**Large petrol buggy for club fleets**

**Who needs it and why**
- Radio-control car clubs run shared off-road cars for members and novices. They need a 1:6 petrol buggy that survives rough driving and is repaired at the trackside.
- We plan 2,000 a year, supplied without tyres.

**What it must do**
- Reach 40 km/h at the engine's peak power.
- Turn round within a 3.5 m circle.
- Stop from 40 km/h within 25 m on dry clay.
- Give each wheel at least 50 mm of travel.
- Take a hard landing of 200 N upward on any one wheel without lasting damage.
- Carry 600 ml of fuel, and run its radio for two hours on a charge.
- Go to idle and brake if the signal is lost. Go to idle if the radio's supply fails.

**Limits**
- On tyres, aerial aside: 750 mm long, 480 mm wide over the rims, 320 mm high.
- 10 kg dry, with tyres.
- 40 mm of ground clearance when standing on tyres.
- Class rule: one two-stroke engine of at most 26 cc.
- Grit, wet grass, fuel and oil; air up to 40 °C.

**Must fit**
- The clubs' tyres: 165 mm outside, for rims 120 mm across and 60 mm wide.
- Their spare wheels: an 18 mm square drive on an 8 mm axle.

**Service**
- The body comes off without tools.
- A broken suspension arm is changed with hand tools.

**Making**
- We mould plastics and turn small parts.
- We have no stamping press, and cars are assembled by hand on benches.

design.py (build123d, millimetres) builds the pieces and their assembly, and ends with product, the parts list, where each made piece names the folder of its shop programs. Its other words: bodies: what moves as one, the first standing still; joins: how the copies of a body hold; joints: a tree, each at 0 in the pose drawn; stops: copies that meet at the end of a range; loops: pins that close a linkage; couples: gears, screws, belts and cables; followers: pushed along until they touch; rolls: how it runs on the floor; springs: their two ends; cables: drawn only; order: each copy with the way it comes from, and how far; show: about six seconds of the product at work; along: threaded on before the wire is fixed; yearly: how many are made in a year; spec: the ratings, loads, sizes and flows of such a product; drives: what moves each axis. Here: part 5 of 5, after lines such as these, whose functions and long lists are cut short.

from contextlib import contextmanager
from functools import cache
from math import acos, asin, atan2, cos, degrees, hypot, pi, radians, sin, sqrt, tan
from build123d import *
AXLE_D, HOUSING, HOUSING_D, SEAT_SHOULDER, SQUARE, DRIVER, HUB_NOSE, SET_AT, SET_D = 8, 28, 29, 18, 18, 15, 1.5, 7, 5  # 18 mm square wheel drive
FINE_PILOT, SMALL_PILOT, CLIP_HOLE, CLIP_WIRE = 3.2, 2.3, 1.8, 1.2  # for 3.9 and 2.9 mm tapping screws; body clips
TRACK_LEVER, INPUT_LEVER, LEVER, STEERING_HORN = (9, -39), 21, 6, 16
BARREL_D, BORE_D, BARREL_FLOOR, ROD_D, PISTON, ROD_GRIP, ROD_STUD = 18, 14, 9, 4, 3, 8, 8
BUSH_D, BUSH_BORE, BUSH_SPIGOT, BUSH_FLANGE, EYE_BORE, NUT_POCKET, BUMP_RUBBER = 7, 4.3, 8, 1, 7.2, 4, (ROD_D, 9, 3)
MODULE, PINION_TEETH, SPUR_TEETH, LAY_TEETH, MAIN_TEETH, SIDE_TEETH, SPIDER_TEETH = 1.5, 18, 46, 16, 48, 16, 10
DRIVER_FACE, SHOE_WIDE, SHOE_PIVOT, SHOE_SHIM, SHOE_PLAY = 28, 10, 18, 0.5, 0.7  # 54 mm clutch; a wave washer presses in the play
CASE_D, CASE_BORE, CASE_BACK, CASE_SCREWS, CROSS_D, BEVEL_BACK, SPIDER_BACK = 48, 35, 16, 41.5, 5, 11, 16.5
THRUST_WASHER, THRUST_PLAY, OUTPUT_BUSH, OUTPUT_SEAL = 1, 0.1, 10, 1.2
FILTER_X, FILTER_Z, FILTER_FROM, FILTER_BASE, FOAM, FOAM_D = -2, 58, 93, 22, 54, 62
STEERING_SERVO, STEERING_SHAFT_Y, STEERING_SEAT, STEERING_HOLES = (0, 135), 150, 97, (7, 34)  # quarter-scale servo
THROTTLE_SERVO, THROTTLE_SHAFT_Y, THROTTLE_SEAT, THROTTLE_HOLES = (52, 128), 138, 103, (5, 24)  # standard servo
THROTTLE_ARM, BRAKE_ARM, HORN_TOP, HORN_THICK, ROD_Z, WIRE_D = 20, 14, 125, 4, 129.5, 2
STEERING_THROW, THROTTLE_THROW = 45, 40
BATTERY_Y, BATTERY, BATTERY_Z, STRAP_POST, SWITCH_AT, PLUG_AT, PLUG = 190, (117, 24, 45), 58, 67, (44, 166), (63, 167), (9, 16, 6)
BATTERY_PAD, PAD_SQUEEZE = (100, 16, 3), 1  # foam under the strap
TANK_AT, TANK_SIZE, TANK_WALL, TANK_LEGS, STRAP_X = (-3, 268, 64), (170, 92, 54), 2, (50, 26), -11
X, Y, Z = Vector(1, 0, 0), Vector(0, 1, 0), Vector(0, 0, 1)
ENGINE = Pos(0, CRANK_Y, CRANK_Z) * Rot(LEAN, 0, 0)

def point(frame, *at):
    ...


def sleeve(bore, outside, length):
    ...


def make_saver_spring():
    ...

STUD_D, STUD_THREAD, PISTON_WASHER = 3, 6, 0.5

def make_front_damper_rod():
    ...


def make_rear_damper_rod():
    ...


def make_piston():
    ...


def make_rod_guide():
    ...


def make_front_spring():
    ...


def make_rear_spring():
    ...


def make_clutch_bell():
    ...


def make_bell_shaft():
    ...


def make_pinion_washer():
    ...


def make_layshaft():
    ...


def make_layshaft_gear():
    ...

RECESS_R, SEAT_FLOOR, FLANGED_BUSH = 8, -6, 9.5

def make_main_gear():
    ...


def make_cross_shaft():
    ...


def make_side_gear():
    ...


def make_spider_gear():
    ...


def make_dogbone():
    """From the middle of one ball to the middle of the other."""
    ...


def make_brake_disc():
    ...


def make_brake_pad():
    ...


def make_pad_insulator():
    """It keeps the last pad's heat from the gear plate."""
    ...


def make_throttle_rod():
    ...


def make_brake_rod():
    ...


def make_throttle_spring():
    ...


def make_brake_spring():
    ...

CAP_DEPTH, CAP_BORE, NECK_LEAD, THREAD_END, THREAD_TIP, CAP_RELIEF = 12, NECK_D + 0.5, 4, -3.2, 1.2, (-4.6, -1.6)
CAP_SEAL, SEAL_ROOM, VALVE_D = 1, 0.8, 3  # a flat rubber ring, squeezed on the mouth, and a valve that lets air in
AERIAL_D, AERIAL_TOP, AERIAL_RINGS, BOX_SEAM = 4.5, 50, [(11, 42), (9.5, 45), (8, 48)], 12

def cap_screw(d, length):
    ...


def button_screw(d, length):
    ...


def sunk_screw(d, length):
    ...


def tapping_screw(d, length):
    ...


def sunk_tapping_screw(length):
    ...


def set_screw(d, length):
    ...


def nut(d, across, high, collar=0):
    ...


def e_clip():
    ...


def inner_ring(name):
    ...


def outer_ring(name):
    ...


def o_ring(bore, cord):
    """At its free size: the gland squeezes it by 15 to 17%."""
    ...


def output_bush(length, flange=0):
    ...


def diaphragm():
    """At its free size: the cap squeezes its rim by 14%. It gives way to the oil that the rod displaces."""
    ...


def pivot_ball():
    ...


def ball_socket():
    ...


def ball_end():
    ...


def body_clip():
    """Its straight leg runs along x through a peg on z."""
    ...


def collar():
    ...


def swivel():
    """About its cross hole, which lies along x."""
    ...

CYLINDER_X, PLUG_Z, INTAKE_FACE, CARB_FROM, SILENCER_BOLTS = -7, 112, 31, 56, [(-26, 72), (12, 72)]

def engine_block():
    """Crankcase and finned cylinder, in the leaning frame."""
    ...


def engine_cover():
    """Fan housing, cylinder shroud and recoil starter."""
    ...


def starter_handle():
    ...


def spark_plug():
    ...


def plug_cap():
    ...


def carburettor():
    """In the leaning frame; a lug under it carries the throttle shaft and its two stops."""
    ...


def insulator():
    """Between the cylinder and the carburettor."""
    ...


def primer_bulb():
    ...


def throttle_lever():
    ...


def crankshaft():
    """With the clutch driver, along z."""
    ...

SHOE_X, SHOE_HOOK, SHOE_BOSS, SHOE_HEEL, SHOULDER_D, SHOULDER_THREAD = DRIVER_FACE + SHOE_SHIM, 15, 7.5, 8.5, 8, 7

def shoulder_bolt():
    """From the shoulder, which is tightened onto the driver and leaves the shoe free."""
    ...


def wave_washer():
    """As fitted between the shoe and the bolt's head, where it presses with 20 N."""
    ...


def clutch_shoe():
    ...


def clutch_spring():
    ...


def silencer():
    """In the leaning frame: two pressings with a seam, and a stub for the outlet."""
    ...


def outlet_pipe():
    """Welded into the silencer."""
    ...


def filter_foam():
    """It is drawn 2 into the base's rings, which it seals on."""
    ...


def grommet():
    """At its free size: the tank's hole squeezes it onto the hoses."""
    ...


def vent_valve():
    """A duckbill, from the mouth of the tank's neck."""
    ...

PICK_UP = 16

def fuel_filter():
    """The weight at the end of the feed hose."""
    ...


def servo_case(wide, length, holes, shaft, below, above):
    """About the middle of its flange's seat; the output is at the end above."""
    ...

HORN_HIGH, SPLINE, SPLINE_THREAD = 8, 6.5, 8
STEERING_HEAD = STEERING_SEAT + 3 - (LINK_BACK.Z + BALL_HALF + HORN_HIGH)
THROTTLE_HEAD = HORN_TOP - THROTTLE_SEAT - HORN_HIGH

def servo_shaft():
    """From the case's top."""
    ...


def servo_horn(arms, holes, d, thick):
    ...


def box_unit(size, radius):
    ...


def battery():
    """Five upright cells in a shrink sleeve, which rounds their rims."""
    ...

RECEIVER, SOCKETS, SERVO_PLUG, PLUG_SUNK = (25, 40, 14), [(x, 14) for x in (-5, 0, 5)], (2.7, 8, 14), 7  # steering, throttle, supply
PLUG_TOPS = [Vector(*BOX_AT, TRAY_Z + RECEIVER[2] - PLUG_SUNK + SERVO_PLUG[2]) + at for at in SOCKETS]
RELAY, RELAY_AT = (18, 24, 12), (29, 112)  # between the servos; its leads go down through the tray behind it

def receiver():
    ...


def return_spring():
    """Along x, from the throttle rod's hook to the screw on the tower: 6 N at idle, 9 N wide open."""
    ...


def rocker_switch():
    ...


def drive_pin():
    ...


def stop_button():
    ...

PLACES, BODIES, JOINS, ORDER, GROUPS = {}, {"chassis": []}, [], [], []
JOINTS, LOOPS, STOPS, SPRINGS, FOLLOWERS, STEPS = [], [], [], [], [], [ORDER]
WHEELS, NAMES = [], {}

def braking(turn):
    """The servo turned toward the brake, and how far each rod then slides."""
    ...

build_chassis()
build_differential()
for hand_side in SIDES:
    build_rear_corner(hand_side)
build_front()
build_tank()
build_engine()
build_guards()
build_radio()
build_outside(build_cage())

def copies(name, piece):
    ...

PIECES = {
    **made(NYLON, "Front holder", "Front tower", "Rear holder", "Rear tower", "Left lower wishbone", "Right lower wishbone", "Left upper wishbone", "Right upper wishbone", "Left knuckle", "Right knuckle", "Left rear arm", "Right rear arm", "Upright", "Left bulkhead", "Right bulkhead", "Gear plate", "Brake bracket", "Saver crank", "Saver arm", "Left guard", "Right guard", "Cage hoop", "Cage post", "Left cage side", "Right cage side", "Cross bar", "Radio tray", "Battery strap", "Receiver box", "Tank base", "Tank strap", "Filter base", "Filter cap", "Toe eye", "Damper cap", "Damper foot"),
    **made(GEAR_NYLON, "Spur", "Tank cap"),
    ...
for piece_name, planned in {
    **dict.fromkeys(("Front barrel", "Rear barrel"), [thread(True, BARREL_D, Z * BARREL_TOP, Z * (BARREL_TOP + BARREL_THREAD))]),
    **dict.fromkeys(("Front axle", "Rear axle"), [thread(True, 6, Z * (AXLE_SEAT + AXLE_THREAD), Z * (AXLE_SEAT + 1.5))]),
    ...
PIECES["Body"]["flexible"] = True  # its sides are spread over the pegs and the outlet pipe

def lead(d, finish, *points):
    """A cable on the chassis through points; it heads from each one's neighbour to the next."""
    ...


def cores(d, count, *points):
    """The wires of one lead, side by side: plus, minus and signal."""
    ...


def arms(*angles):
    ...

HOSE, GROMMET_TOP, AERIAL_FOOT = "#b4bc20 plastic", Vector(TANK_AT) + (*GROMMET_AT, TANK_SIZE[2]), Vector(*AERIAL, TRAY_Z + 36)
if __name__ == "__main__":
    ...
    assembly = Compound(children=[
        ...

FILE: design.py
        *copies("Dogbone", make_dogbone()),  # Dogbone
        *copies("Clutch bell", make_clutch_bell()),  # Clutch bell
        *copies("Layshaft gear", make_layshaft_gear()),  # Layshaft gear
        *copies("Main gear", make_main_gear()),  # Main gear
        *copies("Bell shaft", make_bell_shaft()),  # Bell shaft
        *copies("Layshaft", make_layshaft()),  # Layshaft
        *copies("Cross shaft", make_cross_shaft()),  # Cross shaft
        *copies("Side gear", make_side_gear()),  # Side gear
        *copies("Spider gear", make_spider_gear()),  # Spider gear
        *copies("Front damper rod", make_front_damper_rod()),  # Front damper rod
        *copies("Rear damper rod", make_rear_damper_rod()),  # Rear damper rod
        *copies("Brake pad", make_brake_pad()),  # Brake pad
        *copies("Throttle rod", make_throttle_rod()),  # Throttle rod
        *copies("Brake rod", make_brake_rod()),  # Brake rod
        *copies("Front spring", make_front_spring()),  # Front spring
        *copies("Rear spring", make_rear_spring()),  # Rear spring
        *copies("Saver spring", make_saver_spring()),  # Saver spring
        *copies("Throttle spring", make_throttle_spring()),  # Throttle spring
        *copies("Brake spring", make_brake_spring()),  # Brake spring
        *copies("Piston", make_piston()),  # Piston
        *copies("Rod guide", make_rod_guide()),  # Rod guide
        *copies("Brake disc", make_brake_disc()),  # Brake disc
        *copies("Pad insulator", make_pad_insulator()),  # Pad insulator
        *copies("Chassis screw", sunk_tapping_screw(16)),  # Chassis screw
        *copies("Guard screw", sunk_tapping_screw(9.5)),  # Guard screw
        *copies("Short screw", tapping_screw(4.2, 13)),  # Short screw
        *copies("Hoop screw", tapping_screw(4.2, 22)),  # Hoop screw
        *copies("Pan screw", tapping_screw(4.2, 25)),  # Pan screw
        *copies("Guide screw", tapping_screw(4.2, 32)),  # Guide screw
        *copies("Foot screw", tapping_screw(4.2, 38)),  # Foot screw
        *copies("Front foot screw", tapping_screw(4.2, 45)),  # Front foot screw
        *copies("Ball screw", tapping_screw(3.9, 25)),  # Ball screw
        *copies("Horn screw", tapping_screw(3.9, 22)),  # Horn screw
        *copies("Small screw", tapping_screw(2.9, 9.5)),  # Small screw
        *copies("Spline screw", cap_screw(3, 8)),  # Spline screw
        *copies("Case screw", cap_screw(3, 10)),  # Case screw
        *copies("Spur screw", cap_screw(4, 12)),  # Spur screw
        *copies("Ball bolt", cap_screw(4, 25)),  # Ball bolt
        *copies("Fork bolt", cap_screw(4, 30)),  # Fork bolt
        *copies("Rear damper bolt", cap_screw(4, 35)),  # Rear damper bolt
        *copies("Front damper bolt", cap_screw(4, 45)),  # Front damper bolt
        *copies("Filter screw", cap_screw(5, 12)),  # Filter screw
        *copies("Housing screw", cap_screw(5, 16)),  # Housing screw
        *copies("Silencer screw", cap_screw(5, 40)),  # Silencer screw
        *copies("Button screw", button_screw(4, 10)),  # Button screw
        *copies("Shoe screw", shoulder_bolt()),  # Shoe screw
        *copies("Post screw", sunk_screw(4, 12)),  # Post screw
        *copies("Mount screw", sunk_screw(5, 35)),  # Mount screw
        *copies("Set screw", set_screw(SET_D, 5)),  # Set screw
        *copies("Collar screw", set_screw(3, 3)),  # Collar screw
        *copies("Small nut", nut(3, 5.5, 2.4, 1.6)),  # Small nut
        *copies("Lock nut", nut(4, 7, 3.2, 1.8)),  # Lock nut
        *copies("Wheel nut", nut(6, 10, 5.2, 1.8)),  # Wheel nut
        *copies("Saver nut", nut(12, 18, 6)),  # Saver nut
        *copies("Wheel washer", sleeve(6.4, 12, 1.6)),  # Wheel washer
        *copies("Pinion washer", make_pinion_washer()),  # Pinion washer
        *copies("Ball washer", sleeve(4.3, 12, 1)),  # Ball washer
        *copies("Piston washer", sleeve(3.2, 7, PISTON_WASHER)),  # Piston washer
        *copies("Wave washer", wave_washer()),  # Wave washer
        *copies("Shoe shim", sleeve(SHOULDER_D + 0.1, 14, SHOE_SHIM)),  # Shoe shim
        *copies("Spider washer", sleeve(CROSS_D + 0.1, 10, THRUST_WASHER)),  # Spider washer
        *copies("Flanged bush", output_bush(FLANGED_BUSH, 15)),  # Flanged bush
        *copies("Output bush", output_bush(OUTPUT_BUSH)),  # Output bush
        *copies("Output seal", o_ring(AXLE_D, OUTPUT_SEAL)),  # Output seal
        *copies("Bump rubber", sleeve(*BUMP_RUBBER)),  # Bump rubber
        *copies("Return spring", return_spring()),  # Return spring
        *copies("E-clip", e_clip()),  # E-clip
        *copies("Drive pin", drive_pin()),  # Drive pin
        *copies("Inner ring 608", inner_ring("608")),  # Inner ring 608
        *copies("Outer ring 608", outer_ring("608")),  # Outer ring 608
        *copies("Inner ring 6900", inner_ring("6900")),  # Inner ring 6900
        *copies("Outer ring 6900", outer_ring("6900")),  # Outer ring 6900
        *copies("Inner ring 6902", inner_ring("6902")),  # Inner ring 6902
        *copies("Outer ring 6902", outer_ring("6902")),  # Outer ring 6902
        *copies("Rod seal", o_ring(ROD_D, 2)),  # Rod seal
        *copies("Diaphragm", diaphragm()),  # Diaphragm
        *copies("Ball end", ball_end()),  # Ball end
        *copies("End ball", pivot_ball()),  # End ball
        *copies("Left-hand ball end", ball_end()),  # Left-hand ball end
        *copies("Left-hand end ball", pivot_ball()),  # Left-hand end ball
        *copies("Ball socket", ball_socket()),  # Ball socket
        *copies("Socket ball", pivot_ball()),  # Socket ball
        *copies("Body clip", body_clip()),  # Body clip
        *copies("Collar", collar()),  # Collar
        *copies("Swivel", swivel()),  # Swivel
        *copies("Engine", engine_block()),  # Engine
        *copies("Engine cover", engine_cover()),  # Engine cover
        *copies("Starter handle", starter_handle()),  # Starter handle
        *copies("Spark plug", spark_plug()),  # Spark plug
        *copies("Plug cap", plug_cap()),  # Plug cap
        *copies("Carburettor", carburettor()),  # Carburettor
        *copies("Insulator", insulator()),  # Insulator
        *copies("Primer bulb", primer_bulb()),  # Primer bulb
        *copies("Stop button", stop_button()),  # Stop button
        *copies("Throttle lever", throttle_lever()),  # Throttle lever
        *copies("Crankshaft", crankshaft()),  # Crankshaft
        *copies("Clutch shoe", clutch_shoe()),  # Clutch shoe
        *copies("Clutch spring", clutch_spring()),  # Clutch spring
        *copies("Silencer", silencer()),  # Silencer
        *copies("Outlet pipe", outlet_pipe()),  # Outlet pipe
        *copies("Filter foam", filter_foam()),  # Filter foam
        *copies("Cap seal", sleeve(24, CAP_BORE + 0.1, CAP_SEAL)),  # Cap seal
        *copies("Vent valve", vent_valve()),  # Vent valve
        *copies("Fuel filter", fuel_filter()),  # Fuel filter
        *copies("Grommet", grommet()),  # Grommet
        *copies("Steering servo", servo_case(30, 60, STEERING_HOLES, STEERING_SHAFT_Y - STEERING_SERVO[1], 34, STEERING_HEAD)),  # Steering servo
        *copies("Steering shaft", servo_shaft()),  # Steering shaft
        *copies("Steering horn", servo_horn((-4.5, STEERING_HORN + 5), [STEERING_HORN], FINE_PILOT, HORN_HIGH - 0.2)),  # Steering horn
        *copies("Throttle servo", servo_case(20, 40, THROTTLE_HOLES, THROTTLE_SHAFT_Y - THROTTLE_SERVO[1], 26, THROTTLE_HEAD)),  # Throttle servo
        *copies("Throttle shaft", servo_shaft()),  # Throttle shaft
        *copies("Throttle horn", servo_horn((-THROTTLE_ARM - 5, BRAKE_ARM + 5), [-THROTTLE_ARM, BRAKE_ARM], 4.1, HORN_THICK)),  # Throttle horn
        *copies("Receiver", receiver()),  # Receiver
        *copies("Receiver plug", box_unit(SERVO_PLUG, 0.5)),  # Receiver plug
        *copies("Battery pad", box_unit(BATTERY_PAD, 1)),  # Battery pad
        *copies("Battery", battery()),  # Battery
        *copies("Battery plug", box_unit(PLUG, 1)),  # Battery plug
        *copies("Ignition relay", box_unit(RELAY, 1)),  # Ignition relay
        *copies("Switch", rocker_switch()),  # Switch
    ])

product = {
    "name": "1:6 radio-controlled petrol buggy",
    "yearly": 2000,
    "pieces": PIECES,
    "bodies": BODIES,
    "joins": JOINS,
    "joints": JOINTS,
    "loops": LOOPS,
    "stops": STOPS,
    "springs": SPRINGS,
    "couples": [
        {"follows": "clutch", "drive": "engine", "between": ["Clutch shoe-1", "Clutch bell-1"], "friction": True, "ratio": 1},
        {"follows": "layshaft", "drive": "clutch", "ratio": -PINION_TEETH / SPUR_TEETH, "between": ["Spur-1", "Pinion-1"]},
        {"follows": "differential", "drive": "layshaft", "ratio": -LAY_TEETH / MAIN_TEETH, "between": ["Main gear-1", "Layshaft gear-1"]},
        {"follows": "rear spider", "drive": "left output", "ratio": -SIDE_TEETH / SPIDER_TEETH, "between": [NAMES["rear spider"], NAMES["left output"]]},
        {"follows": "front spider", "drive": "left output", "ratio": SIDE_TEETH / SPIDER_TEETH, "between": [NAMES["front spider"], NAMES["left output"]]},
        {"follows": "right output", "drive": "rear spider", "ratio": SPIDER_TEETH / SIDE_TEETH, "between": [NAMES["right output"], NAMES["rear spider"]]},
    ],
    "followers": FOLLOWERS,
    "drives": [
        {"joint": "engine", "by": ["Engine-1", "Crankshaft-1"], "rated": 1.56, "peak": 1.75, "speed": 66000},
        {"joint": "steering", "by": ["Steering servo-1", "Steering shaft-1"], "rated": 1.4, "peak": 2.5, "speed": 330},
        {"joint": "throttle", "by": ["Throttle servo-1", "Throttle shaft-1"], "rated": 0.42, "peak": 1.0, "speed": 300},
    ],
    # Radio rail: 6 V from the five-cell pack, 5 A at both servos' stall, through its protector, the plug and the switch to the receiver (two cores of 0.5 mm2).
    # Steering servo (3 A) and throttle servo (2 A), each with its own driver and potentiometer: channels 1 and 2, three-core leads.
    # Ignition: the engine's magneto feeds the plug through its lead; the stop button earths the coil. On loss of signal the receiver selects idle and brake; on loss of current the return spring selects idle.
    # The ignition relay taps plus and minus at the throttle servo (two cores); below 4.5 V its contact joins the coil to earth (two cores).
    "cables": [
        *cores(1.4, 2, (BATTERY[0] / 2, BATTERY_Y, 96), (61.5, 187, 96), (63, 181, 93), (63, 175, 91)),
        *cores(1.4, 2, (63, 159, 91), (65, 153, 91.5), (73, 149, 90), (76, 152, 80), (68, 157, 66), (52, 161, 61), (47, 166, 71)),
        *cores(1.4, 2, (41, 166, 71), (37, 167, 66), (30, 169, 70), (27.5, 170.5, 80), (26.5, 171, 87), (22, 173.6, 90), (12, 174.4, 89.8), (-12, 174.4, 89.8), (-21, 173.8, 89.8), (-25, 167, 89.8), (-25, 158, 89.8), (-30, 152, 90), (-37, 151, 97), (-40, 149, 110), PLUG_TOPS[2] + (0, 3.5, 6), PLUG_TOPS[2]),
        *cores(1.1, 3, PLUG_TOPS[0], PLUG_TOPS[0] + (0, 3.5, 6), (-50, 149, 110), (-49, 151, 96), (-48, 152, 85), (-42, 146, 76), (-26, 128, 77), (-15, 122, 83)),
        *cores(1.1, 3, PLUG_TOPS[1], PLUG_TOPS[1] + (0, 3.5, 6), (-45, 150, 110), (-39, 154, 98), (-30, 155, 93), (-24.5, 159, 92.8), (-24.5, 167, 92.8), (-21, 173.4, 92.6), (-12, 174.4, 92.6), (12, 174.4, 92.6), (22, 173.4, 92.6), (28, 169, 91), (28.5, 167.5, 84), (31, 162, 78), (36, 152, 78), (42, 146, 80)),
        *cores(1.1, 2, (42, 140, 80), (37, 138, 78), (32.5, 134.5, 80), (31.3, 132, 87), (31, 128.5, 92.5), (31, 124, 94)),
        *cores(1.1, 2, (27, 124, 94), (27, 128.5, 92.5), (27, 132, 87), (28.5, 135.5, 78), (31.5, 140, 68), (34, 147, 55), (36, 160, 45), (36, 180, 42), (34, 205, 42), (15, 240, 42), (-30, 296, 42), (-60, 313, 46), (-71, 321, 58), (-71, 327, 72), (-70, 329, 83), point(ENGINE, -64, -53, 2)),
        lead(5, "black rubber", *(point(ENGINE, *p) for p in ((CYLINDER_X, -25, 144), (-12, -36, 136), (-24, -30, 121), (-36, -22, 112)))),
        lead(5, HOSE, GROMMET_TOP + Z * (TANK_WALL + PICK_UP - TANK_SIZE[2]), GROMMET_TOP + (-3, 0, -12), GROMMET_TOP + (-3, 0, 5), (-72, 298, 132), (-78, 319, 116), (-80, 326, 70), (-88, 345, 48), (-90, 400, 43), (-70, 440, 58), (-52, 449, 105), (-36, 450, 140), (-22, 450, 150)),
        lead(5, HOSE, GROMMET_TOP + (3, 0, -12), GROMMET_TOP + (3, 0, 5), (-62, 298, 132), (-66, 319, 116), (-62, 326, 70), (-50, 336, 47), (-26, 343, 41), (-12, 360, 41), (-12, 412, 41), (-24, 431, 45), (-40, 443, 68), (-43, 450, 108), (-20, 452, 126), (14, 458, 128), (30, 462, 160), (24, 452, 183), (15, 447, 180)),
        {"d": AERIAL_D, "finish": "#d8d2b0 plastic", "through": [["chassis", AERIAL_FOOT, Z], ["chassis", AERIAL_FOOT + Z * 30, Z], ["chassis", (-12, 70, 219), (1, -0.7, 0.3)], ["chassis", (60, 34, 192), (1, -0.35, -0.8)], ["chassis", (110, 22, 112), (0.4, 0, -1)], ["left front arm", (128, 8, 48), (0.2, -0.3, -1)]]},
    ],
    "rolls": {"along": [0, -1, 0], "wheels": [[wheel, NAMES[wheel]] for wheel, _, _ in WHEELS], "driven_by": "left rear wheel"},
    "order": GROUPS + ORDER,
    "show": [
        {"move": {**braking(0), "throttle": THROTTLE_THROW, "engine": 500, **arms(0, 0, 0, 0)}, "seconds": 1},
        {"move": {"steering": STEERING_THROW, "engine": 1500, **arms(0.5, 2.2, 0, 0)}, "seconds": 1.2},
        {"move": {"steering": -STEERING_THROW, "engine": 2500, **arms(2.2, 0.5, 0, 0)}, "seconds": 1.4},
        {"move": {**braking(0), "steering": 0, "engine": 2760, **arms(0, 0, 0, 0)}, "seconds": 0.6},
        *({"move": braking(turn), "seconds": 0.1, "steady": True} for turn in (11, 25, THROTTLE_THROW)),
        {"move": arms(18, 0, 0, 18), "seconds": 0.7},
        {"move": arms(0, 18, 18, 0), "seconds": 0.7},
        {"move": arms(0, 0, 0, 0), "seconds": 0.5},
        *({"move": braking(turn), "seconds": 0.1, "steady": True} for turn in (25, 11, 0)),
    ],
    "spec": {"grams": 8000, "size": [430, 653, 260], "volts": 6, "flows": [{"of": "air", "in": point(ENGINE, FILTER_X + 11, FILTER_FROM + 40, FILTER_Z), "out": point(ENGINE, FILTER_X, FILTER_FROM - 6, FILTER_Z)}]},
}
